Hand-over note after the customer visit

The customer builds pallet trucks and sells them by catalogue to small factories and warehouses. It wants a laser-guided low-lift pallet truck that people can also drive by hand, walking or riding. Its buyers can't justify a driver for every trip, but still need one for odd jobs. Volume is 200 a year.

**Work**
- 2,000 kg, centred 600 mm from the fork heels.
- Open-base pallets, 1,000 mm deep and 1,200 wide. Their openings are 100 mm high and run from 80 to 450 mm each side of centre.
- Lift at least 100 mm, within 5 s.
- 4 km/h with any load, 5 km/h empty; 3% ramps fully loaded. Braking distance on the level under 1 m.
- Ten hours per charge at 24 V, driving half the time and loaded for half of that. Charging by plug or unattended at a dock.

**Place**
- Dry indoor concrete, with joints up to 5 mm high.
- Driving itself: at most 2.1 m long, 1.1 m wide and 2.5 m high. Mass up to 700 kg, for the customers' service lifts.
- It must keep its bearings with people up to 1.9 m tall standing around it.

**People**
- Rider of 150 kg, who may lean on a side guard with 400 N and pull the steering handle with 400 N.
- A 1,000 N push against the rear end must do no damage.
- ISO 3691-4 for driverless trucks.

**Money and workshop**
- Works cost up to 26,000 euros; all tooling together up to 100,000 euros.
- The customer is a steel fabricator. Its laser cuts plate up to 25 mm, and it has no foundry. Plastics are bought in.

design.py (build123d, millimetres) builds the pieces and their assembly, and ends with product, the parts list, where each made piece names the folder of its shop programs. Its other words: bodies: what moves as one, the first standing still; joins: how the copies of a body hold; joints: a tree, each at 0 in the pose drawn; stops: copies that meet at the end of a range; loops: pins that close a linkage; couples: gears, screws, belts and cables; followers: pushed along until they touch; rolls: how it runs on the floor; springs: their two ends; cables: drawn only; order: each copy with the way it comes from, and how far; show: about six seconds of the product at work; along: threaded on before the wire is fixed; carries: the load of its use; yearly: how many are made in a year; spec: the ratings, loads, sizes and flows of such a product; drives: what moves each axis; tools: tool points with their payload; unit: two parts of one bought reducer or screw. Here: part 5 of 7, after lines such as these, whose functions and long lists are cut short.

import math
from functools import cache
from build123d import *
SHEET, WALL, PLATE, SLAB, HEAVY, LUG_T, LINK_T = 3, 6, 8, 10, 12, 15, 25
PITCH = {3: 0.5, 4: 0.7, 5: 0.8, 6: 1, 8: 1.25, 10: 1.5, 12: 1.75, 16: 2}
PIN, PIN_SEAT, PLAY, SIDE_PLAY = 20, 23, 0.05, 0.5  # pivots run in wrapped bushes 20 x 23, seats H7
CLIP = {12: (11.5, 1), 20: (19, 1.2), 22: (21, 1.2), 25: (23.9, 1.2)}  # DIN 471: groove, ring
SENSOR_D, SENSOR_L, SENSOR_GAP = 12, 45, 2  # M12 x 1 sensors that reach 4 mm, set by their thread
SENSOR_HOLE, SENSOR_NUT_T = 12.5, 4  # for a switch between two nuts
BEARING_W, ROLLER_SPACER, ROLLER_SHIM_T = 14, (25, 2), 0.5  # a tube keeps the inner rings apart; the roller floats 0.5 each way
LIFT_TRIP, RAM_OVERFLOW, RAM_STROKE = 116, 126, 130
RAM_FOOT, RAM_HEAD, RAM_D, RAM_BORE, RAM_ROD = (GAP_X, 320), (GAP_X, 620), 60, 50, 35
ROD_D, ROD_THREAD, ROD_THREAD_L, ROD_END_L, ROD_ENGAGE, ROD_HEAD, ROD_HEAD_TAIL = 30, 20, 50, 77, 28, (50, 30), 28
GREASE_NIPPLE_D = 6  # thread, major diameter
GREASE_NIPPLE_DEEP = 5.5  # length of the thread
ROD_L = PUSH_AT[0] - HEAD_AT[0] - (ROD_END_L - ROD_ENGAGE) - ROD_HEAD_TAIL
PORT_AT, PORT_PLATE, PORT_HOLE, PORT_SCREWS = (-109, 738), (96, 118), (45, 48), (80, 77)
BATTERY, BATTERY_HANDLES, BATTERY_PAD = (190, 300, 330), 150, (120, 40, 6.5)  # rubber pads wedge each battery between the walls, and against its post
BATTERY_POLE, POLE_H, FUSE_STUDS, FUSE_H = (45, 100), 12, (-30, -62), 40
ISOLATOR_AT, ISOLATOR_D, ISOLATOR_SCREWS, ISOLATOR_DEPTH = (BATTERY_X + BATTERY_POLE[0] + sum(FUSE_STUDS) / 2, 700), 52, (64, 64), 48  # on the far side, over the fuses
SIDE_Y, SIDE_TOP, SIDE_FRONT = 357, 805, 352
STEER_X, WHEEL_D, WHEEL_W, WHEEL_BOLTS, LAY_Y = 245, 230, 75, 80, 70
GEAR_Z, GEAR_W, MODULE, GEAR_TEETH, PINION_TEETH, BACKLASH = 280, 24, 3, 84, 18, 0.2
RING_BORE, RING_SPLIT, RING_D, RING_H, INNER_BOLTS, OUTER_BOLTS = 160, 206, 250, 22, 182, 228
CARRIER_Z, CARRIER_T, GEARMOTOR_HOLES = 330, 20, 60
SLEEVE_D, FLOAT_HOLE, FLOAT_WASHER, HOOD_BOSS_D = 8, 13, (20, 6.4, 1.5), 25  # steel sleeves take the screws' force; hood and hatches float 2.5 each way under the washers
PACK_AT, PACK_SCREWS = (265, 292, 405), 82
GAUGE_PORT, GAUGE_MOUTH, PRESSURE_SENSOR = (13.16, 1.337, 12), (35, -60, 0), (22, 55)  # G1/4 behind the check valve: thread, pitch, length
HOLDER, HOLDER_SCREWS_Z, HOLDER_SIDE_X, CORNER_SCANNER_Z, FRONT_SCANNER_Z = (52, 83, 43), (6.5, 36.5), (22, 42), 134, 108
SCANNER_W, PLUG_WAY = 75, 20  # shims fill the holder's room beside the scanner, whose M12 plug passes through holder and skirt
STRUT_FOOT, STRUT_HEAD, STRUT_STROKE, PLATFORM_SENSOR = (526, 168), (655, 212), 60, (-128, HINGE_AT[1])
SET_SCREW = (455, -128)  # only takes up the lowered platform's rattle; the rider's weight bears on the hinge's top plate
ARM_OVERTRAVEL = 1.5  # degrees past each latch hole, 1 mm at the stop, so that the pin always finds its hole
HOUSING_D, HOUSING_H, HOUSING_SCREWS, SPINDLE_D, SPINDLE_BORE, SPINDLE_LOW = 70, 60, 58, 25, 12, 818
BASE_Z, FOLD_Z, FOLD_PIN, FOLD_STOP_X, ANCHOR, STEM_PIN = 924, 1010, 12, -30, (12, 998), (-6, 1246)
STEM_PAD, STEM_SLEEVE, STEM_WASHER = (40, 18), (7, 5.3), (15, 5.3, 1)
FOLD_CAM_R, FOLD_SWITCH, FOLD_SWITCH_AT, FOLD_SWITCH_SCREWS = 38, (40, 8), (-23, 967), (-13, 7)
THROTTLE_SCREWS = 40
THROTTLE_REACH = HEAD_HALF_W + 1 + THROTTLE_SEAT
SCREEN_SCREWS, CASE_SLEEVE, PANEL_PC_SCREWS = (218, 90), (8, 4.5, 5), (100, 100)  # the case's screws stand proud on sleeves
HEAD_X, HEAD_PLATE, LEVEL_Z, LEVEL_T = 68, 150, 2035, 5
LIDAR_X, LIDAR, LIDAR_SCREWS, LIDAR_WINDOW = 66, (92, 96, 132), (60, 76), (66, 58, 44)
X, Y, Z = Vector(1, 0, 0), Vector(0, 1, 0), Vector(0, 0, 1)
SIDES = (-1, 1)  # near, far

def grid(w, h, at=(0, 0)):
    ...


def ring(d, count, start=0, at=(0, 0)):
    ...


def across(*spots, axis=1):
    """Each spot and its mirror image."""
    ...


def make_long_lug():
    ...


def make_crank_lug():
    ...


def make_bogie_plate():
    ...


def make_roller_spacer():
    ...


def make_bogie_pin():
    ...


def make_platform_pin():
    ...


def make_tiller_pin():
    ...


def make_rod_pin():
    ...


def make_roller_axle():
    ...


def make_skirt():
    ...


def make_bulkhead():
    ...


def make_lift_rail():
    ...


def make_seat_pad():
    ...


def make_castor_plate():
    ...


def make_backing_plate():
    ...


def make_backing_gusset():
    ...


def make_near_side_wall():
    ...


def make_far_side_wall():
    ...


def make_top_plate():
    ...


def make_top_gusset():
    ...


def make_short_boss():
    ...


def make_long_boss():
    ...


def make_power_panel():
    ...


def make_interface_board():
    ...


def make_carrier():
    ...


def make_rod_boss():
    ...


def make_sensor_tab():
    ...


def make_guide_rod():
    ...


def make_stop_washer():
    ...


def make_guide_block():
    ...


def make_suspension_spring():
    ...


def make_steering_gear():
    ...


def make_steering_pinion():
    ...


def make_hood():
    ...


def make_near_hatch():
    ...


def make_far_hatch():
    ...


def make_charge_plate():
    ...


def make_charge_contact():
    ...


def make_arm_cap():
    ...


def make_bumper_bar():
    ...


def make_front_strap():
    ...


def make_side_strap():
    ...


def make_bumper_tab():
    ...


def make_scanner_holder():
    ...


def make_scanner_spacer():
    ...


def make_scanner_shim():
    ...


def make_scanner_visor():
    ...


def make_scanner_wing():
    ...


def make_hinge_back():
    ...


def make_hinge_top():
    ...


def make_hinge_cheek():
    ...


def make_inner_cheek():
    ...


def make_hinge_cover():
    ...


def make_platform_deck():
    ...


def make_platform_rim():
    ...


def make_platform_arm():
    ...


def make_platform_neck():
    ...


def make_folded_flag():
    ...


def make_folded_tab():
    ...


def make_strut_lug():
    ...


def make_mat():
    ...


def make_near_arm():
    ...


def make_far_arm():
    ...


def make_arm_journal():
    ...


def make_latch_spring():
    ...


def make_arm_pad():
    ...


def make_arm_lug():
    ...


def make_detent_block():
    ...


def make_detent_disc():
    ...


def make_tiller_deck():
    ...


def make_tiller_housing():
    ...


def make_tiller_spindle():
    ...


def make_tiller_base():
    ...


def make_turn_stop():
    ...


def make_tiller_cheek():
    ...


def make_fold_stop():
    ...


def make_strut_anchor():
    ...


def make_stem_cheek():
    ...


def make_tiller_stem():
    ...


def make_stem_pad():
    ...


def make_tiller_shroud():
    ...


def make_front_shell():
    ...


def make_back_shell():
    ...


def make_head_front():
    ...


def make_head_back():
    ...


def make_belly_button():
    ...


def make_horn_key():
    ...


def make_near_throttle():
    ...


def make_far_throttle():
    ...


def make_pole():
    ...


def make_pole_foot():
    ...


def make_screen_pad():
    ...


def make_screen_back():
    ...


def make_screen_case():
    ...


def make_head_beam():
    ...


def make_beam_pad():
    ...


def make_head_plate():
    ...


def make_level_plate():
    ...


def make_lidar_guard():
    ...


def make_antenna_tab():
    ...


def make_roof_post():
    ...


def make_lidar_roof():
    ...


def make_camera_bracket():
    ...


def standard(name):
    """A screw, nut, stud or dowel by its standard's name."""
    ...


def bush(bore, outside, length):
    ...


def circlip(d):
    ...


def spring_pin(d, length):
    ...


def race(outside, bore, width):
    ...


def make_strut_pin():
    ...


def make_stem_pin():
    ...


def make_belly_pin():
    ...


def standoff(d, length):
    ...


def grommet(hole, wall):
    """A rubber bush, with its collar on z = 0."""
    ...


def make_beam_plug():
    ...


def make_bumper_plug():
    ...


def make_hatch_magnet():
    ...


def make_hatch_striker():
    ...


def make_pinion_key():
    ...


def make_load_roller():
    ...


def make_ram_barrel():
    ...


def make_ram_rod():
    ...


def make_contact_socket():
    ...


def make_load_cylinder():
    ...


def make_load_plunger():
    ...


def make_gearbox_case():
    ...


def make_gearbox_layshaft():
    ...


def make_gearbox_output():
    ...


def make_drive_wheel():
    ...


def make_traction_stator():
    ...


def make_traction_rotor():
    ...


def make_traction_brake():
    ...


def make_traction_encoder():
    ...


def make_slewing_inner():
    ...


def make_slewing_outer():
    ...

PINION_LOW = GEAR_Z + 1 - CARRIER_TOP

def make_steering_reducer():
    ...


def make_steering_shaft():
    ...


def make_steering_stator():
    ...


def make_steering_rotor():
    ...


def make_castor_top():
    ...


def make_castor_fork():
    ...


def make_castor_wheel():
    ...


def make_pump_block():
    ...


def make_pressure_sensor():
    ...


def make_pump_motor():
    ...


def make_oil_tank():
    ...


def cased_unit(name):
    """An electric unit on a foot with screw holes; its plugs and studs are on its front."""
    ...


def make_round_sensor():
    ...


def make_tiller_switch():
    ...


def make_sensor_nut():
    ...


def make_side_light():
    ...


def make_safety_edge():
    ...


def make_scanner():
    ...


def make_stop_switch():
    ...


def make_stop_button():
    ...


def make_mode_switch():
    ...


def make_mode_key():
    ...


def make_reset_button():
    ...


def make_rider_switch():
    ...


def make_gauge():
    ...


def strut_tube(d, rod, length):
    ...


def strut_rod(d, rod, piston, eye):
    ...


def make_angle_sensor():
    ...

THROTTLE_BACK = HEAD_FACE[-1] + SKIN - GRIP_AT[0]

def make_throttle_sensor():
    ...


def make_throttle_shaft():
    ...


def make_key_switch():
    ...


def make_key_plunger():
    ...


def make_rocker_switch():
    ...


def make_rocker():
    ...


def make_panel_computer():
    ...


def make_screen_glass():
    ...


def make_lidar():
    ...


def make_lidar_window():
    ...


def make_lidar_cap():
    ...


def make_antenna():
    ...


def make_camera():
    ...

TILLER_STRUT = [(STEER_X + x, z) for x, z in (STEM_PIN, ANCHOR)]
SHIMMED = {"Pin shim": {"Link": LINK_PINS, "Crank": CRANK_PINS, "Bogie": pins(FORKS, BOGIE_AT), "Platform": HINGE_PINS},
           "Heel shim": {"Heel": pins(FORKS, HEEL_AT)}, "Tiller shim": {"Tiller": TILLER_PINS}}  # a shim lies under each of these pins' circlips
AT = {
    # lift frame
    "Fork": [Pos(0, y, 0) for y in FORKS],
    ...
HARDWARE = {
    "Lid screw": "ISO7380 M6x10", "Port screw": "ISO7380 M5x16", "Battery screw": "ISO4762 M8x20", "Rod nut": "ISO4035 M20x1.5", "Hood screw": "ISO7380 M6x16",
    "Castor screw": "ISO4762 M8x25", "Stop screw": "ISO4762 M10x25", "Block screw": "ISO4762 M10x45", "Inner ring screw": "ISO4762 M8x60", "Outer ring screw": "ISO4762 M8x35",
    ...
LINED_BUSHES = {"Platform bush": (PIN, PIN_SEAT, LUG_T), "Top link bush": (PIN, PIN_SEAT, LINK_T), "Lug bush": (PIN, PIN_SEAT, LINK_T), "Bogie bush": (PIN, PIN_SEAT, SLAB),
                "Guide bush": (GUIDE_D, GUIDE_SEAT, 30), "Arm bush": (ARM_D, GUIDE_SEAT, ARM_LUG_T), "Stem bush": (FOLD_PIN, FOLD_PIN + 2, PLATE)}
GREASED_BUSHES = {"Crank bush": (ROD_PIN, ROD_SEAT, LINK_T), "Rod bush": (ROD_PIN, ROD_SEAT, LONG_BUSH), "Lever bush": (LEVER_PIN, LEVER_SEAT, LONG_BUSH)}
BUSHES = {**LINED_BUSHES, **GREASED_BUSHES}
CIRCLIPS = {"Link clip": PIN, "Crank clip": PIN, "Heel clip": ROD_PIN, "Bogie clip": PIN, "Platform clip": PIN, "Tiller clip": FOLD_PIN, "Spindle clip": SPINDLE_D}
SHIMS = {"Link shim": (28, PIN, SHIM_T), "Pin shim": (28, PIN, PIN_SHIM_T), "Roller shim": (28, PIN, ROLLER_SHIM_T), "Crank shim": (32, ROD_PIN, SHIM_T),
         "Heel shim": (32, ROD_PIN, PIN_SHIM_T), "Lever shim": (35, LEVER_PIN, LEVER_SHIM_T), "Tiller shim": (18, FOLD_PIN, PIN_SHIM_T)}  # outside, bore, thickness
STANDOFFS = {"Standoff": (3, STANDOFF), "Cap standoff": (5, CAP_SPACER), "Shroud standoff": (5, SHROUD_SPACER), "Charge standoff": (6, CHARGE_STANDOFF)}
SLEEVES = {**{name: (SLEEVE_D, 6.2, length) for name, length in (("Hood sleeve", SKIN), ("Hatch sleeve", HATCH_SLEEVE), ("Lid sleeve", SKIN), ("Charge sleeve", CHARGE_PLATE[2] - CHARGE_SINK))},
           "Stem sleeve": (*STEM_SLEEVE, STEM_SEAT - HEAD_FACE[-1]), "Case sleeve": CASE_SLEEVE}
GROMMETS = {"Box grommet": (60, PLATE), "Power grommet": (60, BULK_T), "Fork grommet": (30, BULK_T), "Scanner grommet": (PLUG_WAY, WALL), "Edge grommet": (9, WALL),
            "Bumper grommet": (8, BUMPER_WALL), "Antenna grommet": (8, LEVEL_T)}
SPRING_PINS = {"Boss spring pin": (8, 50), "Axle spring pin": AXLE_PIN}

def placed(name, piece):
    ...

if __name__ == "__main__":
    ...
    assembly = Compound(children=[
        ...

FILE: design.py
        *placed("Rod pin", make_rod_pin()),  # Rod pin
        *placed("Bogie pin", make_bogie_pin()),  # Bogie pin
        *placed("Bogie clip", circlip(CIRCLIPS["Bogie clip"])),  # Bogie clip
        *placed("Bogie plate", make_bogie_plate()),  # Bogie plate
        *placed("Bogie bush", bush(*BUSHES["Bogie bush"])),  # Bogie bush
        *placed("Roller axle", make_roller_axle()),  # Roller axle
        *placed("Load roller", make_load_roller()),  # Load roller
        *placed("Roller bearing inner", race(28.6, PIN, BEARING_W)),  # Roller bearing inner
        *placed("Roller bearing outer", race(47, 28.7, BEARING_W)),  # Roller bearing outer
        *placed("Roller shim", race(*SHIMS["Roller shim"])),  # Roller shim
        *placed("Roller spacer", make_roller_spacer()),  # Roller spacer
        *placed("Axle spring pin", spring_pin(*SPRING_PINS["Axle spring pin"])),  # Axle spring pin
        *placed("Ram barrel", make_ram_barrel()),  # Ram barrel
        *placed("Ram rod", make_ram_rod()),  # Ram rod
        *placed("Skirt", make_skirt()),  # Skirt
        *placed("Power panel", make_power_panel()),  # Power panel
        *placed("Hood", make_hood()),  # Hood
        *placed("Near hatch", make_near_hatch()),  # Near hatch
        *placed("Far hatch", make_far_hatch()),  # Far hatch
        *placed("Arm cap", make_arm_cap()),  # Arm cap
        *placed("Bumper bar", make_bumper_bar()),  # Bumper bar
        *placed("Safety edge", make_safety_edge()),  # Safety edge
        *placed("Platform rim", make_platform_rim()),  # Platform rim
        *placed("Camera bracket", make_camera_bracket()),  # Camera bracket
        *placed("Bulkhead", make_bulkhead()),  # Bulkhead
        *placed("Lift rail", make_lift_rail()),  # Lift rail
        *placed("Seat pad", make_seat_pad()),  # Seat pad
        *placed("Castor plate", make_castor_plate()),  # Castor plate
        *placed("Backing plate", make_backing_plate()),  # Backing plate
        *placed("Backing gusset", make_backing_gusset()),  # Backing gusset
        *placed("Near side wall", make_near_side_wall()),  # Near side wall
        *placed("Far side wall", make_far_side_wall()),  # Far side wall
        *placed("Top plate", make_top_plate()),  # Top plate
        *placed("Top gusset", make_top_gusset()),  # Top gusset
        *placed("Long lug", make_long_lug()),  # Long lug
        *placed("Crank lug", make_crank_lug()),  # Crank lug
        *placed("Short boss", make_short_boss()),  # Short boss
        *placed("Long boss", make_long_boss()),  # Long boss
        *placed("Hood screw", standard(HARDWARE["Hood screw"])),  # Hood screw
        *placed("Hood sleeve", race(*SLEEVES["Hood sleeve"])),  # Hood sleeve
        *placed("Hood washer", race(*FLOAT_WASHER)),  # Hood washer
        *placed("Hatch screw", standard(HARDWARE["Hatch screw"])),  # Hatch screw
        *placed("Hatch sleeve", race(*SLEEVES["Hatch sleeve"])),  # Hatch sleeve
        *placed("Hatch magnet", make_hatch_magnet()),  # Hatch magnet
        *placed("Hatch striker", make_hatch_striker()),  # Hatch striker
        *placed("Side light", make_side_light()),  # Side light
        *placed("Castor top", make_castor_top()),  # Castor top
        *placed("Castor fork", make_castor_fork()),  # Castor fork
        *placed("Castor wheel", make_castor_wheel()),  # Castor wheel
        *placed("Castor screw", standard(HARDWARE["Castor screw"])),  # Castor screw
        *placed("Carrier", make_carrier()),  # Carrier
        *placed("Rod boss", make_rod_boss()),  # Rod boss
        *placed("Boss spring pin", spring_pin(*SPRING_PINS["Boss spring pin"])),  # Boss spring pin
        *placed("Guide rod", make_guide_rod()),  # Guide rod
        *placed("Stop washer", make_stop_washer()),  # Stop washer
        *placed("Stop screw", standard(HARDWARE["Stop screw"])),  # Stop screw
        *placed("Preload screw", standard(HARDWARE["Preload screw"])),  # Preload screw
        *placed("Guide block", make_guide_block()),  # Guide block
        *placed("Guide bush", bush(*BUSHES["Guide bush"])),  # Guide bush
        *placed("Block screw", standard(HARDWARE["Block screw"])),  # Block screw
        *placed("Suspension spring", make_suspension_spring()),  # Suspension spring
        *placed("Load cylinder", make_load_cylinder()),  # Load cylinder
        *placed("Load plunger", make_load_plunger()),  # Load plunger
        *placed("Load screw", standard(HARDWARE["Load screw"])),  # Load screw
        *placed("Sensor tab", make_sensor_tab()),  # Sensor tab
        *placed("Centre switch", make_round_sensor()),  # Centre switch
        *placed("Steering gear", make_steering_gear()),  # Steering gear
        *placed("Slewing inner", make_slewing_inner()),  # Slewing inner
        *placed("Slewing outer", make_slewing_outer()),  # Slewing outer
        *placed("Inner ring screw", standard(HARDWARE["Inner ring screw"])),  # Inner ring screw
        *placed("Outer ring screw", standard(HARDWARE["Outer ring screw"])),  # Outer ring screw
        *placed("Ring dowel", standard(HARDWARE["Ring dowel"])),  # Ring dowel
        *placed("Steering reducer", make_steering_reducer()),  # Steering reducer
        *placed("Steering shaft", make_steering_shaft()),  # Steering shaft
        *placed("Steering stator", make_steering_stator()),  # Steering stator
        *placed("Steering rotor", make_steering_rotor()),  # Steering rotor

        *placed("Gearmotor screw", standard(HARDWARE["Gearmotor screw"])),  # Gearmotor screw
        *placed("Steering pinion", make_steering_pinion()),  # Steering pinion
        *placed("Pinion key", make_pinion_key()),  # Pinion key
        *placed("Pinion washer", race(24, 8.4, 2)),  # Pinion washer
        *placed("Pinion screw", standard(HARDWARE["Pinion screw"])),  # Pinion screw
        *placed("Gearbox case", make_gearbox_case()),  # Gearbox case
        *placed("Traction stator", make_traction_stator()),  # Traction stator
        *placed("Traction rotor", make_traction_rotor()),  # Traction rotor
        *placed("Traction brake", make_traction_brake()),  # Traction brake
        *placed("Traction encoder", make_traction_encoder()),  # Traction encoder
        *placed("Gearbox layshaft", make_gearbox_layshaft()),  # Gearbox layshaft
        *placed("Gearbox output", make_gearbox_output()),  # Gearbox output
        *placed("Drive wheel", make_drive_wheel()),  # Drive wheel
        *placed("Wheel bolt", standard(HARDWARE["Wheel bolt"])),  # Wheel bolt
        *placed("Pump block", make_pump_block()),  # Pump block
        *placed("Pump motor", make_pump_motor()),  # Pump motor
        *placed("Oil tank", make_oil_tank()),  # Oil tank
        *placed("Pump screw", standard(HARDWARE["Pump screw"])),  # Pump screw
        *placed("Pressure sensor", make_pressure_sensor()),  # Pressure sensor
        *placed("Panel screw", standard(HARDWARE["Panel screw"])),  # Panel screw
        *placed("Traction controller", cased_unit("Traction controller")),  # Traction controller
        *placed("Steering controller", cased_unit("Steering controller")),  # Steering controller
        *placed("Main contactor", cased_unit("Main contactor")),  # Main contactor
        *placed("Main fuse", cased_unit("Main fuse")),  # Main fuse
        *placed("Control fuse", cased_unit("Control fuse")),  # Control fuse
        *placed("Computer", cased_unit("Computer")),  # Computer
        *placed("Safety controller", cased_unit("Safety controller")),  # Safety controller
        *placed("Converter", cased_unit("Converter")),  # Converter
        *placed("Buffer", cased_unit("Buffer")),  # Buffer
        *placed("Sounder", cased_unit("Sounder")),  # Sounder
        *placed("Charge contactor", cased_unit("Charge contactor")),  # Charge contactor
        *placed("Branch fuses", cased_unit("Branch fuses")),  # Branch fuses
        *placed("Fuse screw", standard(HARDWARE["Fuse screw"])),  # Fuse screw
        *placed("Panel unit screw", standard(HARDWARE["Panel unit screw"])),  # Panel unit screw
        *placed("Frame unit screw", standard(HARDWARE["Frame unit screw"])),  # Frame unit screw
        *placed("Interface board", make_interface_board()),  # Interface board
        *placed("Standoff", standoff(*STANDOFFS["Standoff"])),  # Standoff
        *placed("Board screw", standard(HARDWARE["Board screw"])),  # Board screw
        *placed("Lift switch", make_round_sensor()),  # Lift switch
        *placed("Sensor nut", make_sensor_nut()),  # Sensor nut
        *placed("Switch nut", make_sensor_nut()),  # Switch nut
        *placed("Box grommet", grommet(*GROMMETS["Box grommet"])),  # Box grommet
        *placed("Power grommet", grommet(*GROMMETS["Power grommet"])),  # Power grommet
        *placed("Fork grommet", grommet(*GROMMETS["Fork grommet"])),  # Fork grommet
        *placed("Scanner grommet", grommet(*GROMMETS["Scanner grommet"])),  # Scanner grommet
        *placed("Edge grommet", grommet(*GROMMETS["Edge grommet"])),  # Edge grommet
        *placed("Bumper grommet", grommet(*GROMMETS["Bumper grommet"])),  # Bumper grommet
        *placed("Stop switch", make_stop_switch()),  # Stop switch
        *placed("Stop button", make_stop_button()),  # Stop button
        *placed("Gauge", make_gauge()),  # Gauge
        *placed("Mode switch", make_mode_switch()),  # Mode switch
        *placed("Mode key", make_mode_key()),  # Mode key
        *placed("Reset button", make_reset_button()),  # Reset button
        *placed("Ring nut", race(29, 22, 6)),  # Ring nut
        *placed("Charge plate", make_charge_plate()),  # Charge plate
        *placed("Charge screw", standard(HARDWARE["Charge screw"])),  # Charge screw
        *placed("Charge sleeve", race(*SLEEVES["Charge sleeve"])),  # Charge sleeve
        *placed("Charge contact", make_charge_contact()),  # Charge contact
        *placed("Contact socket", make_contact_socket()),  # Contact socket
        *placed("Charge standoff", standoff(*STANDOFFS["Charge standoff"])),  # Charge standoff
        *placed("Front strap", make_front_strap()),  # Front strap
        *placed("Side strap", make_side_strap()),  # Side strap
        *placed("Bumper tab", make_bumper_tab()),  # Bumper tab
        *placed("Bumper plug", make_bumper_plug()),  # Bumper plug
        *placed("Bumper screw", standard(HARDWARE["Bumper screw"])),  # Bumper screw
        *placed("Strap screw", standard(HARDWARE["Strap screw"])),  # Strap screw
        *placed("Scanner holder", make_scanner_holder()),  # Scanner holder
        *placed("Scanner", make_scanner()),  # Scanner
        *placed("Scanner spacer", make_scanner_spacer()),  # Scanner spacer
        *placed("Scanner shim", make_scanner_shim()),  # Scanner shim
        *placed("Scanner visor", make_scanner_visor()),  # Scanner visor
        *placed("Scanner wing", make_scanner_wing()),  # Scanner wing
        *placed("Holder screw", standard(HARDWARE["Holder screw"])),  # Holder screw
        *placed("Spacer screw", standard(HARDWARE["Spacer screw"])),  # Spacer screw
        *placed("Scanner screw", standard(HARDWARE["Scanner screw"])),  # Scanner screw
        *placed("Hinge back", make_hinge_back()),  # Hinge back
        *placed("Hinge top", make_hinge_top()),  # Hinge top
        *placed("Hinge cheek", make_hinge_cheek()),  # Hinge cheek
        *placed("Inner cheek", make_inner_cheek()),  # Inner cheek
        *placed("Hinge cover", make_hinge_cover()),  # Hinge cover
        *placed("Hinge bolt", standard(HARDWARE["Hinge bolt"])),  # Hinge bolt
        *placed("Set screw", standard(HARDWARE["Set screw"])),  # Set screw
        *placed("Set nut", standard(HARDWARE["Set nut"])),  # Set nut
        *placed("Platform switch", make_round_sensor()),  # Platform switch
        *placed("Folded switch", make_round_sensor()),  # Folded switch
        *placed("Folded tab", make_folded_tab()),  # Folded tab
        *placed("Folded flag", make_folded_flag()),  # Folded flag
        *placed("Rider switch", make_rider_switch()),  # Rider switch
        *placed("Platform deck", make_platform_deck()),  # Platform deck
        *placed("Mat", make_mat()),  # Mat
        *placed("Platform arm", make_platform_arm()),  # Platform arm
        *placed("Platform bush", bush(*BUSHES["Platform bush"])),  # Platform bush
        *placed("Platform neck", make_platform_neck()),  # Platform neck
        *placed("Strut lug", make_strut_lug()),  # Strut lug
        *placed("Platform pin", make_platform_pin()),  # Platform pin
        *placed("Platform clip", circlip(CIRCLIPS["Platform clip"])),  # Platform clip
        *placed("Platform strut tube", strut_tube(15, 6, 99)),  # Platform strut tube
        *placed("Platform strut rod", strut_rod(15, 6, 22, math.dist(STRUT_HEAD, STRUT_FOOT))),  # Platform strut rod
        *placed("Strut pin", make_strut_pin()),  # Strut pin
        *placed("Near arm", make_near_arm()),  # Near arm
        *placed("Far arm", make_far_arm()),  # Far arm
        *placed("Arm pad", make_arm_pad()),  # Arm pad
        *placed("Arm lug", make_arm_lug()),  # Arm lug
        *placed("Arm bush", bush(*BUSHES["Arm bush"])),  # Arm bush
        *placed("Detent disc", make_detent_disc()),  # Detent disc
        *placed("Detent block", make_detent_block()),  # Detent block
        *placed("Arm journal", make_arm_journal()),  # Arm journal
        *placed("Latch spring", make_latch_spring()),  # Latch spring
        *placed("Latch pin", standard(HARDWARE["Latch pin"])),  # Latch pin
        *placed("Arm switch", make_round_sensor()),  # Arm switch
        *placed("Arm screw", standard(HARDWARE["Arm screw"])),  # Arm screw
        *placed("Cap standoff", standoff(*STANDOFFS["Cap standoff"])),  # Cap standoff
        *placed("Cap screw", standard(HARDWARE["Cap screw"])),  # Cap screw
        *placed("Tiller deck", make_tiller_deck()),  # Tiller deck
        *placed("Deck screw", standard(HARDWARE["Deck screw"])),  # Deck screw
        *placed("Tiller housing", make_tiller_housing()),  # Tiller housing
        *placed("Housing screw", standard(HARDWARE["Housing screw"])),  # Housing screw
        *placed("Tiller bearing inner", race(32, SPINDLE_D, 12)),  # Tiller bearing inner
        *placed("Tiller bearing outer", race(47, 32.1, 12)),  # Tiller bearing outer
        *placed("Spindle clip", circlip(CIRCLIPS["Spindle clip"])),  # Spindle clip
        *placed("Angle sensor", make_angle_sensor()),  # Angle sensor
        *placed("Angle rotor", race(34, SPINDLE_D - 0.02, 18)),  # Angle rotor
        *placed("Angle sensor screw", standard(HARDWARE["Angle sensor screw"])),  # Angle sensor screw
        *placed("Tiller spindle", make_tiller_spindle()),  # Tiller spindle
        *placed("Tiller base", make_tiller_base()),  # Tiller base
        *placed("Turn stop", make_turn_stop()),  # Turn stop
        *placed("Tiller cheek", make_tiller_cheek()),  # Tiller cheek
        *placed("Fold stop", make_fold_stop()),  # Fold stop
        *placed("Strut anchor", make_strut_anchor()),  # Strut anchor
        *placed("Anchor pin", standard(HARDWARE["Anchor pin"])),  # Anchor pin
        *placed("Stem pin", make_stem_pin()),  # Stem pin
        *placed("Tiller strut tube", strut_tube(18, 8, 120)),  # Tiller strut tube
        *placed("Tiller strut rod", strut_rod(18, 8, 104, math.dist(*TILLER_STRUT))),  # Tiller strut rod
        *placed("Stem cheek", make_stem_cheek()),  # Stem cheek
        *placed("Stem bush", bush(*BUSHES["Stem bush"])),  # Stem bush
        *placed("Stem pad", make_stem_pad()),  # Stem pad
        *placed("Tiller switch", make_tiller_switch()),  # Tiller switch
        *placed("Switch screw", standard(HARDWARE["Switch screw"])),  # Switch screw
        *placed("Tiller pin", make_tiller_pin()),  # Tiller pin
        *placed("Tiller clip", circlip(CIRCLIPS["Tiller clip"])),  # Tiller clip
        *placed("Tiller shim", race(*SHIMS["Tiller shim"])),  # Tiller shim
        *placed("Tiller stem", make_tiller_stem()),  # Tiller stem
        *placed("Tiller shroud", make_tiller_shroud()),  # Tiller shroud
        *placed("Front shell", make_front_shell()),  # Front shell
        *placed("Back shell", make_back_shell()),  # Back shell
        *placed("Head front", make_head_front()),  # Head front
        *placed("Head back", make_head_back()),  # Head back
        *placed("Belly button", make_belly_button()),  # Belly button
        *placed("Shroud standoff", standoff(*STANDOFFS["Shroud standoff"])),  # Shroud standoff
        *placed("Shroud screw", standard(HARDWARE["Shroud screw"])),  # Shroud screw
        *placed("Stem screw", standard(HARDWARE["Stem screw"])),  # Stem screw
        *placed("Stem sleeve", race(*SLEEVES["Stem sleeve"])),  # Stem sleeve
        *placed("Stem washer", race(*STEM_WASHER)),  # Stem washer
        *placed("Cover screw", standard(HARDWARE["Cover screw"])),  # Cover screw
        *placed("Shell screw", standard(HARDWARE["Shell screw"])),  # Shell screw
        *placed("Throttle sensor", make_throttle_sensor()),  # Throttle sensor
        *placed("Throttle shaft", make_throttle_shaft()),  # Throttle shaft
        *placed("Throttle sensor screw", standard(HARDWARE["Throttle sensor screw"])),  # Throttle sensor screw
        *placed("Near throttle", make_near_throttle()),  # Near throttle
        *placed("Far throttle", make_far_throttle()),  # Far throttle
        *placed("Throttle screw", standard(HARDWARE["Throttle screw"])),  # Throttle screw
        *placed("Key switch", make_key_switch()),  # Key switch
        *placed("Key plunger", make_key_plunger()),  # Key plunger
        *placed("Horn key", make_horn_key()),  # Horn key
        *placed("Belly pin", make_belly_pin()),  # Belly pin
        *placed("Rocker switch", make_rocker_switch()),  # Rocker switch
        *placed("Rocker", make_rocker()),  # Rocker
        *placed("Pole", make_pole()),  # Pole
        *placed("Pole foot", make_pole_foot()),  # Pole foot
        *placed("Foot screw", standard(HARDWARE["Foot screw"])),  # Foot screw
        *placed("Screen pad", make_screen_pad()),  # Screen pad
        *placed("Screen back", make_screen_back()),  # Screen back
        *placed("Screen case", make_screen_case()),  # Screen case
        *placed("Panel computer", make_panel_computer()),  # Panel computer
        *placed("Screen glass", make_screen_glass()),  # Screen glass
        *placed("Case sleeve", race(*SLEEVES["Case sleeve"])),  # Case sleeve
        *placed("Case screw", standard(HARDWARE["Case screw"])),  # Case screw
        *placed("Screen screw", standard(HARDWARE["Screen screw"])),  # Screen screw
        *placed("Head beam", make_head_beam()),  # Head beam
        *placed("Beam plug", make_beam_plug()),  # Beam plug
        *placed("Beam pad", make_beam_pad()),  # Beam pad
        *placed("Beam screw", standard(HARDWARE["Beam screw"])),  # Beam screw
        *placed("Head plate", make_head_plate()),  # Head plate
        *placed("Head screw", standard(HARDWARE["Head screw"])),  # Head screw
        *placed("Level stud", standard(HARDWARE["Level stud"])),  # Level stud
        *placed("Level nut", standard(HARDWARE["Level nut"])),  # Level nut
        *placed("Level plate", make_level_plate()),  # Level plate
        *placed("Antenna grommet", grommet(*GROMMETS["Antenna grommet"])),  # Antenna grommet
        *placed("Lidar guard", make_lidar_guard()),  # Lidar guard
        *placed("Antenna tab", make_antenna_tab()),  # Antenna tab
        *placed("Antenna", make_antenna()),  # Antenna
        *placed("Lidar", make_lidar()),  # Lidar
        *placed("Lidar window", make_lidar_window()),  # Lidar window
        *placed("Lidar cap", make_lidar_cap()),  # Lidar cap
        *placed("Lidar screw", standard(HARDWARE["Lidar screw"])),  # Lidar screw
        *placed("Roof post", make_roof_post()),  # Roof post
        *placed("Lidar roof", make_lidar_roof()),  # Lidar roof
        *placed("Roof screw", standard(HARDWARE["Roof screw"])),  # Roof screw
        *placed("Bracket screw", standard(HARDWARE["Bracket screw"])),  # Bracket screw
        *placed("Camera", make_camera()),  # Camera
        *placed("Camera screw", standard(HARDWARE["Camera screw"])),  # Camera screw
    ])


# ---------------------------------------------------------------- the product
def each(*names):
    """All copies of these pieces."""
    return [f"{name}-{k + 1}" for name in names for k in range(len(AT[name]))]


def some(name, *numbers):
    return [f"{name}-{k}" for k in numbers]


def share(k, parts, *names):
    """The k-th of equal shares of each piece's copies: one side's, one roller's."""
    return [c for name in names for c in each(name)[k * len(AT[name]) // parts:(k + 1) * len(AT[name]) // parts]]


def join(how, these, those):
    """Pairs in step; the shorter list is spread evenly over the longer."""
    these, those = (each(v) if isinstance(v, str) else v for v in (these, those))
    count = max(len(these), len(those))
    return [[these[k * len(these) // count], those[k * len(those) // count], how] for k in range(count)]


def put(copies, way=None, travel=60):
    copies = each(copies) if isinstance(copies, str) else copies
    return [{"put": copies, **({"from": list(way), "travel": travel} if way else {})}]


def axis_of(copy):
    name, number = copy.rsplit("-", 1)
    return Plane(AT[name][int(number) - 1]).z_dir


def fit(copies, travel=40, back=False):
    """Each copy comes in along its own axis."""
    ways = {}
    for copy in each(copies) if isinstance(copies, str) else copies:
        way = axis_of(copy) * (-1 if back else 1)
        ways.setdefault(tuple(round(v, 5) for v in way), []).append(copy)
    return [step for way, group in ways.items() for step in put(group, way, travel)]


def from_sides(copies, travel=60):
    """The first half of the copies from the near side, the others from the far side."""
    copies = each(copies) if isinstance(copies, str) else copies
    return put(copies[:len(copies) // 2], -Y, travel) + put(copies[len(copies) // 2:], Y, travel)


def aside(name, steps, way=None, travel=60, path=None):
    return [{"group": name, "steps": steps}, {"put": ["@" + name], "path": path} if path else put(["@" + name], way, travel)[0]]


def made(material, finish, *names):
    return {name: {"folder": name.lower().replace(" ", "_"), "material": material, "finish": finish} for name in names}


def unit(sold_as, material, finish, parts):
    return {name: {"bought": sold_as, "material": material, "finish": finish, "grams": grams} for name, grams in parts.items()}


def thread(d, starts, way, depth, male=False, pitch=None):
    return [{"male": male, "d": d, "pitch": pitch or PITCH[d], "from": list(p), "to": list(Vector(*p) + way * depth)} for p in starts]


def at_height(spots, z):
    return [(*p, z) for p in spots]


def xyz(at, y=0):
    return [at[0], y, at[1]]


def hinge(name, parent, child, at, axis=Y, **more):
    return {"name": name, "type": "hinge", "on": parent, "moves": child, "at": list(at), "axis": list(axis), **more}


def slide(name, parent, child, at, axis, travel, **more):
    return {"name": name, "type": "slide", "on": parent, "moves": child, "at": list(at), "axis": list(axis), "range": travel, **more}


def loop(first, second, at):
    return {"between": [first, second], "at": at, "axis": list(Y)}


def stop(joint, at, first, second):
    return {"joint": joint, "at": at, "between": [first, second]}


S235, S355, SHAFT = "mild steel S235", "structural steel S355", "hardened shaft steel"
GREY, BLACK, WHITE, ORANGE = "#3d3d3f paint", "#1d1d1e paint", "#f2f2f2 paint", "#ff7412 paint"
DARK = "#202021 plastic"
HEAD_FINISH = {"Hood screw": ORANGE, "Hatch screw": ORANGE, "Deck screw": ORANGE, "Cap screw": "zinc steel"}
DRIVE_UNIT = "vertical drive unit: induction motor 24 V 1.5 kW, helical and bevel gearbox 26:1, two-stage spring brake 4 + 10 N m, two-channel encoder"
RAM = "hydraulic cylinder %g/%g x %g, single-acting, overflow port at %g, eyes for 20 mm pins, 180 bar" % (RAM_BORE, RAM_ROD, RAM_STROKE, RAM_OVERFLOW)
STEER_UNIT = "servo motor 24 V 400 W with absolute multi-turn encoder and planetary gearbox 50:1"

pieces = {
    **made(S355, GREY, "Fork", "Near nose plate", "Far nose plate", "Near inner plate", "Far inner plate", "Skid plate", "Doubler", "Heel lug", "Short lug", "Long lug", "Crank lug"),
    **made(S235, GREY, "Tip plate", "Conduit", "Box back", "Box front", "Box floor", "Box rib", "Box sill", "Near box side", "Far box side", "Lid ear", "Port plate",
           "Seam shield", "Shoulder shield", "Seam strip", "Battery post", "Lift flag"),
    **made(S355, BLACK, "Crank plate", "Torsion tube", "Top link", "Push rod", "Rod head", "Lever arm", "Lever hub", "Grease boss", "Bogie plate", "Carrier", "Rod boss", "Platform arm",
           "Near arm", "Far arm", "Arm journal", "Tiller spindle", "Tiller base", "Turn stop", "Inner cheek"),
    **made("alloy steel 42CrMo4", "ground steel", "Link pin", "Crank pin"),
    **made("alloy steel 42CrMo4", "chrome", "Heel pin", "Lever pin", "Rod pin"),
    **made(SHAFT, "ground steel", "Bogie pin", "Platform pin", "Tiller pin", "Guide rod"),
    **made("steel C45", "ground steel", "Roller axle"),
    **made(S235, WHITE, "Skirt", "Bulkhead", "Lift rail", "Seat pad", "Castor plate", "Backing plate", "Backing gusset", "Near side wall", "Far side wall", "Top plate", "Top gusset", "Short boss", "Long boss", "Arm lug", "Detent block"),
    **made(S235, BLACK, "Heel gusset", "Stem cheek", "Scanner spacer", "Beam pad", "Sensor tab", "Bumper bar", "Front strap", "Side strap", "Bumper tab", "Scanner holder", "Scanner visor", "Scanner wing", "Hinge back", "Hinge top", "Hinge cheek", "Hinge cover",
           "Platform deck", "Platform rim", "Platform neck", "Folded flag", "Folded tab", "Strut lug", "Tiller cheek", "Fold stop", "Strut anchor", "Pole", "Pole foot",
           "Screen pad", "Screen back", "Head beam", "Head plate", "Level plate", "Lidar guard", "Antenna tab", "Camera bracket"),
    **made(S235, "#dcdcf4 paint", "Tiller stem", "Stem pad"),
    **made(S235, ORANGE, "Tiller deck"),
    **made(S235, "zinc steel", "Stop washer", "Power panel", "Battery bar", "Roller spacer"),
    **made("stainless steel 304", "stainless steel", "Scanner shim"),
    **made("steel C45", "blackened steel", "Guide block", "Detent disc"),
    **made("alloy steel 42CrMo4", "blackened steel", "Steering gear", "Steering pinion"),
    **made("spring steel", "blue paint", "Suspension spring"),
    **made("spring steel", "zinc steel", "Latch spring"),
    **made("aluminium 6061-T6", "#202021 metal", "Tiller housing", "Roof post"),
    **made("copper", "#3a3634 metal", "Charge contact"),
    **made("phenolic laminate", "#38383a plastic", "Charge plate"),
    **made("ABS", "#3d3d3f plastic", "Box lid"),
    **made("ABS", "#ff7412 plastic", "Hood", "Near hatch", "Far hatch", "Arm cap"),
    **made("ABS", DARK, "Tiller shroud", "Screen case"),
    **made("acetal (POM)", DARK, "Lidar roof"),
    **made("PA6-GF30", DARK, "Front shell", "Back shell"),
    **made("ABS", "#a6f5cc plastic", "Head front"),
    **made("ABS", "#7a4fc8 plastic", "Head back"),
    **made("ABS", "#d0709c plastic", "Belly button"),
    **made("ABS", "#a9c0ee plastic", "Horn key"),
    **made("ABS", "#bdbd14 plastic", "Near throttle", "Far throttle"),
    **made("foam", "#363637 rubber", "Arm pad"),
    **made("rubber NBR", "#303030 rubber", "Mat"),
    **made("FR4", "green", "Interface board"),
    **{name: {"bought": sold_as, "finish": HEAD_FINISH.get(name, "blackened steel")} for name, sold_as in HARDWARE.items()},
    **{name: {"bought": "wrapped composite bush %d x %d x %d" % size, "material": "mild steel strip with sintered bronze and PTFE lining", "finish": "tin-plated steel"} for name, size in LINED_BUSHES.items()},
    **{name: {"bought": "hardened steel bush %d x %d x %d with grease grooves and hole, 150 MPa" % size, "material": "hardened spring steel", "finish": "blackened steel"} for name, size in GREASED_BUSHES.items()},
    **{name: {"bought": "shaft circlip DIN 471 %g x %g" % (d, CLIP[d][1]), "material": "spring steel", "finish": "blackened spring steel", "flexible": True} for name, d in CIRCLIPS.items()},
    **{name: {"bought": "slotted spring pin ISO 8752 %g x %g, heavy duty" % size, "material": "spring steel", "finish": "oiled spring steel"} for name, size in SPRING_PINS.items()},
    **{name: {"bought": "BEARING 6204"} for name in ("Roller bearing inner", "Roller bearing outer")},
    **{name: {"bought": "BEARING 6005"} for name in ("Tiller bearing inner", "Tiller bearing outer")},
    **{name: {"bought": "shim ring DIN 988 %g x %g x %g" % (bore, outside, t), "material": "steel", "finish": "steel"} for name, (outside, bore, t) in SHIMS.items()},
    **unit("grease nipple M6, DIN 71412 A, straight", "zinc steel", "zinc steel", {"Grease nipple": 3.1}),
    **unit("large washer M6, 20 x 1.5", "steel", ORANGE, {"Hood washer": 3}),
    **unit("large washer ISO 7093 M5", "steel", "zinc steel", {"Stem washer": 1}),
    **unit("deep pot magnet 25 x 35 with M6 stud, 80 N", "steel", "zinc steel", {"Hatch magnet": 130}),
    **unit("self-adhesive steel disc 32 x 1 for magnets", "steel", "zinc steel", {"Hatch striker": 6}),
    **unit("dog-point set screw ISO 4028 M5 x 8", "steel", "blackened steel", {"Lever screw": 1}),
    **unit("knurled hinge pin 3 x 72", "stainless steel", "steel", {"Belly pin": 4}),
    **unit("large washer ISO 7093 M8", "steel", "zinc steel", {"Pinion washer": 6}),
    **unit("parallel key DIN 6885 A 6 x 6 x 20", "steel C45", "steel", {"Pinion key": 5}),
    **unit("hardened dowel pin ISO 8734 A 6 x 50", "hardened steel", "blackened steel", {"Stem pin": 11}),
    **unit("headed dowel pin 6 x 15.5", "steel", "zinc steel", {"Strut pin": 5}),
    **{name: {"bought": "hexagon standoff M%d x %d, male and female" % size, "material": "steel", "finish": "zinc steel"} for name, size in STANDOFFS.items()},
    **{name: {"bought": "spacer sleeve %g x %g x %g" % (bore, outside, length), "material": "steel", "finish": "zinc steel"} for name, (outside, bore, length) in SLEEVES.items()},
    **{name: {"bought": "cable grommet for a %g hole, %g long" % size, "material": "rubber EPDM", "finish": "black rubber"} for name, size in GROMMETS.items()},
    **unit("ribbed tube plug 70 x 30", "LDPE", DARK, {"Beam plug": 9}),
    **unit("ribbed tube plug 40 x 25", "LDPE", DARK, {"Bumper plug": 4}),
    **unit("ribbed plug for a round tube 60 x 5", "LDPE", DARK, {"Torsion plug": 11}),
    **unit("self-adhesive cellular rubber pad 120 x 40 x 8", "rubber EPDM", "black rubber", {"Battery pad": 12}),
    **unit("insulated high-current socket 150 A for an 8 mm pin, silver-plated louvres, M8 foot, swivelling crimp barrel for 16 mm2", "PBT", "orange plastic", {"Contact socket": 45}),
    **unit("panel ring nut M22 x 1.5", "PA6", "grey plastic", {"Ring nut": 3}),
    **unit("load roller 85 x 75, polyurethane on a steel core, 800 kg", "steel", "#d8d8d8 plastic", {"Load roller": 1080}),
    **unit("female rod end M20 x 1.5, bore 20, heavy grade 80 kN", "alloy steel", "zinc steel", {"Rod end": 290, "Rod end ball": 94}),
    **unit(RAM, "steel", BLACK, {"Ram barrel": 2300}),
    **unit(RAM, "steel", "chrome", {"Ram rod": 2000}),
    **unit("hydraulic block cylinder, plunger 22 x 20, single-acting, 250 bar", "steel", "steel", {"Load cylinder": 1300, "Load plunger": 170}),
    **unit("lithium iron phosphate battery 12.8 V 160 Ah in a steel case, with protection board and thermistors", "steel", "#2b4a7a paint", {"Battery": 26000}),
    **unit("charging socket 24 V 80 A, two shrouded poles and pilot contacts, flange with brass inserts", "PC", DARK, {"Charging socket": 180}),
    **unit("two-pole battery isolator 48 V 250 A, lockable, flange with brass inserts", "PBT", DARK, {"Isolator": 380}),
    **unit("two-pole battery isolator 48 V 250 A, lockable, flange with brass inserts", "PBT", "red plastic", {"Isolator knob": 25}),
    **unit("battery terminal fuse holder M8 with fuses 250 A and 80 A", "PBT", "red plastic", {"Terminal fuse": 150}),
    **unit(DRIVE_UNIT, "cast iron", "#55585c paint", {"Gearbox case": 13500, "Traction stator": 13000}),
    **unit(DRIVE_UNIT, "steel", "steel", {"Gearbox layshaft": 1200, "Gearbox output": 3300, "Traction rotor": 7000, "Traction brake": 2700}),
    **unit(DRIVE_UNIT, "aluminium", DARK, {"Traction encoder": 200}),
    **unit("drive wheel 230 x 75, polyurethane on an iron rim, 1200 kg", "cast iron", "#b5482a rubber", {"Drive wheel": 7500}),
    **unit("sealed four-point slewing bearing 160 x 250 x 26", "bearing steel", "steel", {"Slewing inner": 2200, "Slewing outer": 2500}),
    **unit(STEER_UNIT, "steel", "steel", {"Steering reducer": 1500, "Steering shaft": 700, "Steering rotor": 600}),
    **unit(STEER_UNIT, "aluminium", BLACK, {"Steering stator": 1500}),
    **unit("heavy swivel castor, top plate 100 x 85 with four 9 mm holes, 100 x 40 polyurethane, 400 kg", "steel", "zinc steel", {"Castor top": 1000, "Castor fork": 460}),
    **unit("heavy swivel castor, top plate 100 x 85 with four 9 mm holes, 100 x 40 polyurethane, 400 kg", "cast iron", "#b5482a rubber", {"Castor wheel": 1000}),
    **{name: {**entry, "finish": finish} for (name, entry), finish in zip(
        unit("hydraulic power pack 24 V 1.2 kW, 3.6 l/min, with start relay, thermal cut-out, check, relief and lowering valves", "aluminium", "", {"Pump block": 2800, "Pump motor": 6500, "Oil tank": 1400}).items(), ("aluminium", BLACK, "white plastic"))},
    **unit("safety pressure sensor 24 V, 250 bar, two channels, G1/4, M12 plug", "stainless steel", "steel", {"Pressure sensor": 90}),
    **unit("AC traction controller 24 V 180 A with key input and precharge, tiller inputs, brake output and safe torque off", "aluminium", DARK, {"Traction controller": 1700}),
    **unit("servo controller 24 V 60 A for steering, with key input, precharge and safe torque off", "aluminium", DARK, {"Steering controller": 600}),
    **unit("contactor 24 V 200 A with mirror contact", "PBT", DARK, {"Main contactor": 450, "Charge contactor": 450}),
    **unit("slow fuse 200 A in a covered holder", "PBT", "red plastic", {"Main fuse": 90}),
    **unit("fuses 80 A and 50 A in a covered two-way holder", "PBT", "red plastic", {"Branch fuses": 110}),
    **unit("fuse 10 A in a covered holder", "PBT", "red plastic", {"Control fuse": 60}),
    **unit("fanless navigation computer 24 V 30 W with CAN, Ethernet, Wi-Fi and a relay output", "aluminium", "aluminium", {"Computer": 1200}),
    **unit("programmable safety controller 24 V 6 A with speed and steering monitor, analogue inputs, brake and relay outputs, field switching, contactor feedback and Ethernet", "PA6", "yellow plastic", {"Safety controller": 650}),
    **unit("isolated converter 24 V to 24 V 150 W", "aluminium", "aluminium", {"Converter": 500}),
    **unit("capacitor buffer 24 V 4 A, 400 J", "aluminium", "aluminium", {"Buffer": 550}),
    **unit("sounder 24 V 3 W", "ABS", DARK, {"Sounder": 90}),
    **unit("inductive proximity switch M12, 24 V, reach 4 mm", "brass", "nickel", {"Lift switch": 25, "Centre switch": 25, "Platform switch": 25, "Folded switch": 25, "Arm switch": 25}),
    **unit("switching mat 24 V, 2 mm, trips at 150 N, self-adhesive, cut to outline", "PVC", DARK, {"Rider switch": 420}),
    **unit("inductive proximity switch 8 x 8 x 40, 24 V, reach 3 mm", "brass", "nickel", {"Tiller switch": 15}),
    **unit("thin lock nut M12 x 1", "brass", "nickel", {"Sensor nut": 4, "Switch nut": 4}),
    **unit("photoelectric sensor M12, 24 V", "brass", "nickel", {"Pallet sensor": 25}),
    **unit("photoelectric sensor 12 x 12, 24 V", "PBT", DARK, {"Tip sensor": 15}),
    **unit("LED side light 24 V 2 W in a smoked silicone profile", "silicone", "#141414 plastic", {"Side light": 40}),
    **unit("safety edge 25 x 45 with switching strip and end caps, self-adhesive", "rubber EPDM", "black rubber", {"Safety edge": 750}),
    **unit("safety laser scanner 24 V 4 W, 270 degrees, with switched warning and protective fields, on a lead with an M12 plug", "PC", DARK, {"Scanner": 350}),
    **unit("emergency stop button 22 mm, 38 mm head, twist release, 2 NC", "PA6", "#c9c9c9 plastic", {"Stop switch": 42}),
    **unit("emergency stop button 22 mm, 38 mm head, twist release, 2 NC", "PA6", "#f03a14 plastic", {"Stop button": 14}),
    **unit("battery gauge 24 V with CAN", "ABS", DARK, {"Gauge": 90}),
    **unit("key switch 22 mm, 24 V 10 A, three detents: hand, off, automatic", "PA6", DARK, {"Mode switch": 45, "Mode key": 10}),
    **unit("piezo push button 22 mm, 24 V", "aluminium", "blue paint", {"Reset button": 20}),
    **unit("gas spring with eyes 6/15, stroke 60, length 190, 200 N", "steel", BLACK, {"Platform strut tube": 55, "Platform strut rod": 28}),
    **unit("gas spring with eyes 8/18, stroke 40, length 251, 700 N", "steel", BLACK, {"Tiller strut tube": 80, "Tiller strut rod": 55}),
    **unit("sealed press-in rocker switch 14 x 28, 24 V, sprung to the middle", "PA6", DARK, {"Rocker switch": 5, "Rocker": 2}),
    **unit("hollow-shaft angle sensor 5 V, two channels", "PBT", DARK, {"Angle sensor": 110, "Angle rotor": 20}),
    **unit("throttle sensor 5 V with centring spring and stops", "PBT", DARK, {"Throttle sensor": 60, "Throttle shaft": 45}),
    **unit("sealed push switch 16 x 16, 24 V, switching at 1 of 2 mm travel, with return spring and knurled stem", "PA6", DARK, {"Key switch": 2, "Key plunger": 1}),
    **unit("touch panel 8 inch 24 V 8 W", "ABS", DARK, {"Panel computer": 800}),
    **unit("touch panel 8 inch 24 V 8 W", "glass", "#8a8a8a plastic", {"Screen glass": 100}),
    **unit("navigation lidar 24 V 10 W, 360 degrees", "aluminium", "#262627 paint", {"Lidar": 750, "Lidar cap": 15}),
    **unit("navigation lidar 24 V 10 W, 360 degrees", "PC", "#d81a1a plastic", {"Lidar window": 60}),
    **unit("Wi-Fi stub antenna, M8 foot", "ABS", DARK, {"Antenna": 15}),
    **unit("depth camera 24 V 4 W", "aluminium", "#303032 paint", {"Camera": 160}),
}

THREADS = {
    "Battery": thread(8, at_height(across(BATTERY_POLE), BATTERY[2] + POLE_H), -Z, POLE_H + 2),
    "Charging socket": thread(5, at_height(grid(*PORT_SCREWS), 0), -Z, 8),
    "Isolator": thread(5, at_height(grid(*ISOLATOR_SCREWS), 0), -Z, 8),
    "Lever screw": thread(5, [(0, 0, 0)], Z, 6, True),
    "Rod end": thread(ROD_THREAD, [(-ROD_END_L, 0, 0)], X, ROD_ENGAGE + 4, pitch=1.5),
    "Push rod": thread(ROD_THREAD, [(0, 0, ROD_L)], -Z, ROD_THREAD_L - 4, True, 1.5),
    "Gearbox case": thread(8, at_height(ring(INNER_BOLTS, 8, 22.5), GEAR_Z), -Z, 18),
    "Gearbox output": thread(10, [xyz(p, 10) for p in ring(WHEEL_BOLTS, 5, 90)], Y, 16),
    "Slewing outer": thread(8, at_height(ring(OUTER_BOLTS, 8, 22.5), CARRIER_Z - GEAR_Z), -Z, RING_H),
    "Steering shaft": thread(8, [(0, 0, PINION_LOW + 0.5)], Z, 19.5),
    "Grease nipple": thread(GREASE_NIPPLE_D, [(0, 0, -GREASE_NIPPLE_DEEP)], Z, GREASE_NIPPLE_DEEP, True),
    "Hatch magnet": thread(6, [(0, 0, 0)], -Z, PLATE, True),
    "Pressure sensor": thread(GAUGE_PORT[0], [(0, 0, 0)], -Z, GAUGE_PORT[2], True, GAUGE_PORT[1]),
    "Pump block": thread(10, [xyz(p, SIDE_Y - PACK_AT[1]) for p in grid(PACK_SCREWS, 0)], -Y, 18) + thread(GAUGE_PORT[0], [GAUGE_MOUTH], Y, GAUGE_PORT[2] + 2, pitch=GAUGE_PORT[1]),
    **{name: thread(d, [(0, 0, 0)], -Z, d + 3, True) + thread(d, [(0, 0, length)], -Z, d + 4) for name, (d, length) in STANDOFFS.items()},
    **dict.fromkeys(("Lift switch", "Centre switch", "Platform switch", "Folded switch", "Arm switch", "Pallet sensor"), thread(SENSOR_D, [(0, 0, 0)], Z, SENSOR_L - 6, True, 1)),
    **dict.fromkeys(("Stop switch", "Gauge", "Mode switch", "Reset button"), thread(22, [(0, 0, 0)], -Z, 14, True, 1.5)),
    **dict.fromkeys(("Sensor nut", "Switch nut"), thread(SENSOR_D, [(0, 0, 0)], Z, SENSOR_NUT_T, pitch=1)),
    "Throttle shaft": [t for s in SIDES for t in thread(4, [(0, s * THROTTLE_REACH, 0)], Y * -s, 10)],
    "Throttle sensor": thread(4, [(THROTTLE_BACK, y, 0) for y, z in grid(THROTTLE_SCREWS, 0)], X, 9),
    "Tiller switch": thread(3, [(x, 0, FOLD_SWITCH[1]) for x in FOLD_SWITCH_SCREWS], -Z, FOLD_SWITCH[1]),
    "Ring nut": thread(22, [(0, 0, 0)], Z, 6, pitch=1.5),
    "Contact socket": thread(8, [(0, 0, 0)], -Z, 9, True),
    "Scanner": [t for s in SIDES for t in thread(4, [(x, s * SCANNER_W / 2, HOLDER[2] / 2) for x in HOLDER_SIDE_X], Y * -s, 9)],
    "Hinge top": thread(6, [(*SET_SCREW, PLATE)], -Z, PLATE),
    "Panel computer": thread(4, at_height(grid(*PANEL_PC_SCREWS), 0), Z, 10),
    "Lidar": thread(5, at_height(grid(*LIDAR_SCREWS), 0), Z, 10),
    "Antenna": thread(8, [(0, 0, 0)], -Z, LEVEL_T, True),
    "Camera": thread(4, at_height(across((0, 22)), 0), -Z, 8),
}
for name, threads in THREADS.items():
    pieces[name]["threads"] = threads

LIFT_LUGS, RAM_LUGS = some("Short lug", *range(1, 7)), some("Short lug", 7, 8)
BOX_SIDES, SIDE_WALLS, NOSES = each("Near box side", "Far box side"), each("Near side wall", "Far side wall"), each("Near nose plate", "Near inner plate", "Far inner plate", "Far nose plate")
THROTTLES, ARMS, HATCHES = each("Near throttle", "Far throttle"), each("Near arm", "Far arm"), each("Near hatch", "Far hatch")
HEEL_NIPPLES = some("Grease nipple", 5, 6, 7, 8)


def shims(kind, *numbers):
    name, kinds = next((name, list(kinds)) for name, kinds in SHIMMED.items() if kind in kinds)
    first = sum(len(AT[f"{other} clip"]) for other in kinds[:kinds.index(kind)])
    return some(name, *[first + j for k in numbers for j in (2 * k - 1, 2 * k)])


def with_clips(kind, *numbers):
    return [c for k in numbers for c in (f"{kind} pin-{k}", *some(f"{kind} clip", 2 * k - 1, 2 * k))] + shims(kind, *numbers)


bodies = {
    "frame": ["Bulkhead-1"],
    "lift frame": each("Fork", "Skid plate", "Tip plate", "Doubler", "Conduit", "Tip sensor", "Heel gusset", "Box back", "Box front", "Box floor", "Box rib", "Box sill", "Heel lug",
                       "Lid ear", "Box lid", "Lid screw", "Lid sleeve", "Box grommet", "Port plate", "Charging socket", "Port screw", "Battery", "Battery screw", "Terminal fuse", "Terminal screw", "Pallet sensor",
                       "Lever pin", "Lever screw", "Battery post", "Battery bar", "Battery pad", "Isolator", "Isolator screw", "Seam shield", "Shoulder shield", "Seam strip", "Lift flag")
                  + some("Sensor nut", 1) + NOSES + BOX_SIDES + LIFT_LUGS + with_clips("Link", 3, 4, 6) + with_clips("Heel", 1, 2),
    "crank": each("Crank plate", "Torsion tube", "Torsion plug", "Crank bush", "Crank shim", "Rod end ball") + with_clips("Crank", 1, 2, 3, 4) + share(0, 3, "Link shim") + HEEL_NIPPLES,
    "isolator knob": each("Isolator knob"),
    "load plunger": each("Load plunger"),
    "ram barrel": each("Ram barrel"),
    "ram rod": each("Ram rod"),
    "carrier": each("Carrier", "Rod boss", "Boss spring pin", "Guide rod", "Stop washer", "Stop screw", "Preload screw", "Ring dowel", "Sensor tab", "Centre switch", "Slewing outer", "Outer ring screw", "Steering reducer", "Steering stator", "Gearmotor screw")
               + some("Sensor nut", 2),
    "drive unit": each("Steering gear", "Slewing inner", "Inner ring screw", "Gearbox case", "Traction stator", "Traction brake", "Traction encoder"),
    "drive wheel": each("Gearbox output", "Drive wheel", "Wheel bolt"),
    "layshaft": each("Gearbox layshaft"),
    "traction rotor": each("Traction rotor"),
    "pinion": each("Steering shaft", "Steering pinion", "Pinion key", "Pinion washer", "Pinion screw"),
    "steering rotor": each("Steering rotor"),
    "platform": each("Platform deck", "Platform rim", "Rider switch", "Mat", "Platform arm", "Platform bush", "Platform neck", "Folded flag", "Strut lug") + some("Strut pin", 3, 4),
    "tiller base": each("Tiller spindle", "Tiller base", "Turn stop", "Tiller cheek", "Fold stop", "Strut anchor", "Anchor pin", "Tiller pin", "Tiller clip", "Tiller shim", "Tiller shroud", "Shroud standoff", "Shroud screw",
                        "Tiller bearing inner", "Spindle clip", "Angle rotor", "Tiller switch", "Switch screw"),
    "tiller": each("Tiller stem", "Stem pad", "Throttle sensor screw", "Stem cheek", "Stem bush", "Stem pin", "Head front", "Head back", "Front shell", "Back shell", "Stem screw", "Stem sleeve", "Stem washer", "Cover screw", "Shell screw", "Throttle sensor", "Key switch", "Rocker switch"),
    "tiller strut tube": each("Tiller strut tube"),
    "tiller strut rod": each("Tiller strut rod"),
    "throttle": each("Throttle shaft", "Throttle screw") + THROTTLES,
    "horn key": ["Horn key-1", "Key plunger-1"],
    "belly button": each("Belly button", "Belly pin"),
    "belly plunger": ["Key plunger-2"],
    "mode key": each("Mode key"),
    "stop button": each("Stop button"),
}
FOLD_PLACE, ARM_STOPS = (STEER_X, 0, FOLD_Z), [-ARM_OVERTRAVEL, 90 + ARM_OVERTRAVEL]
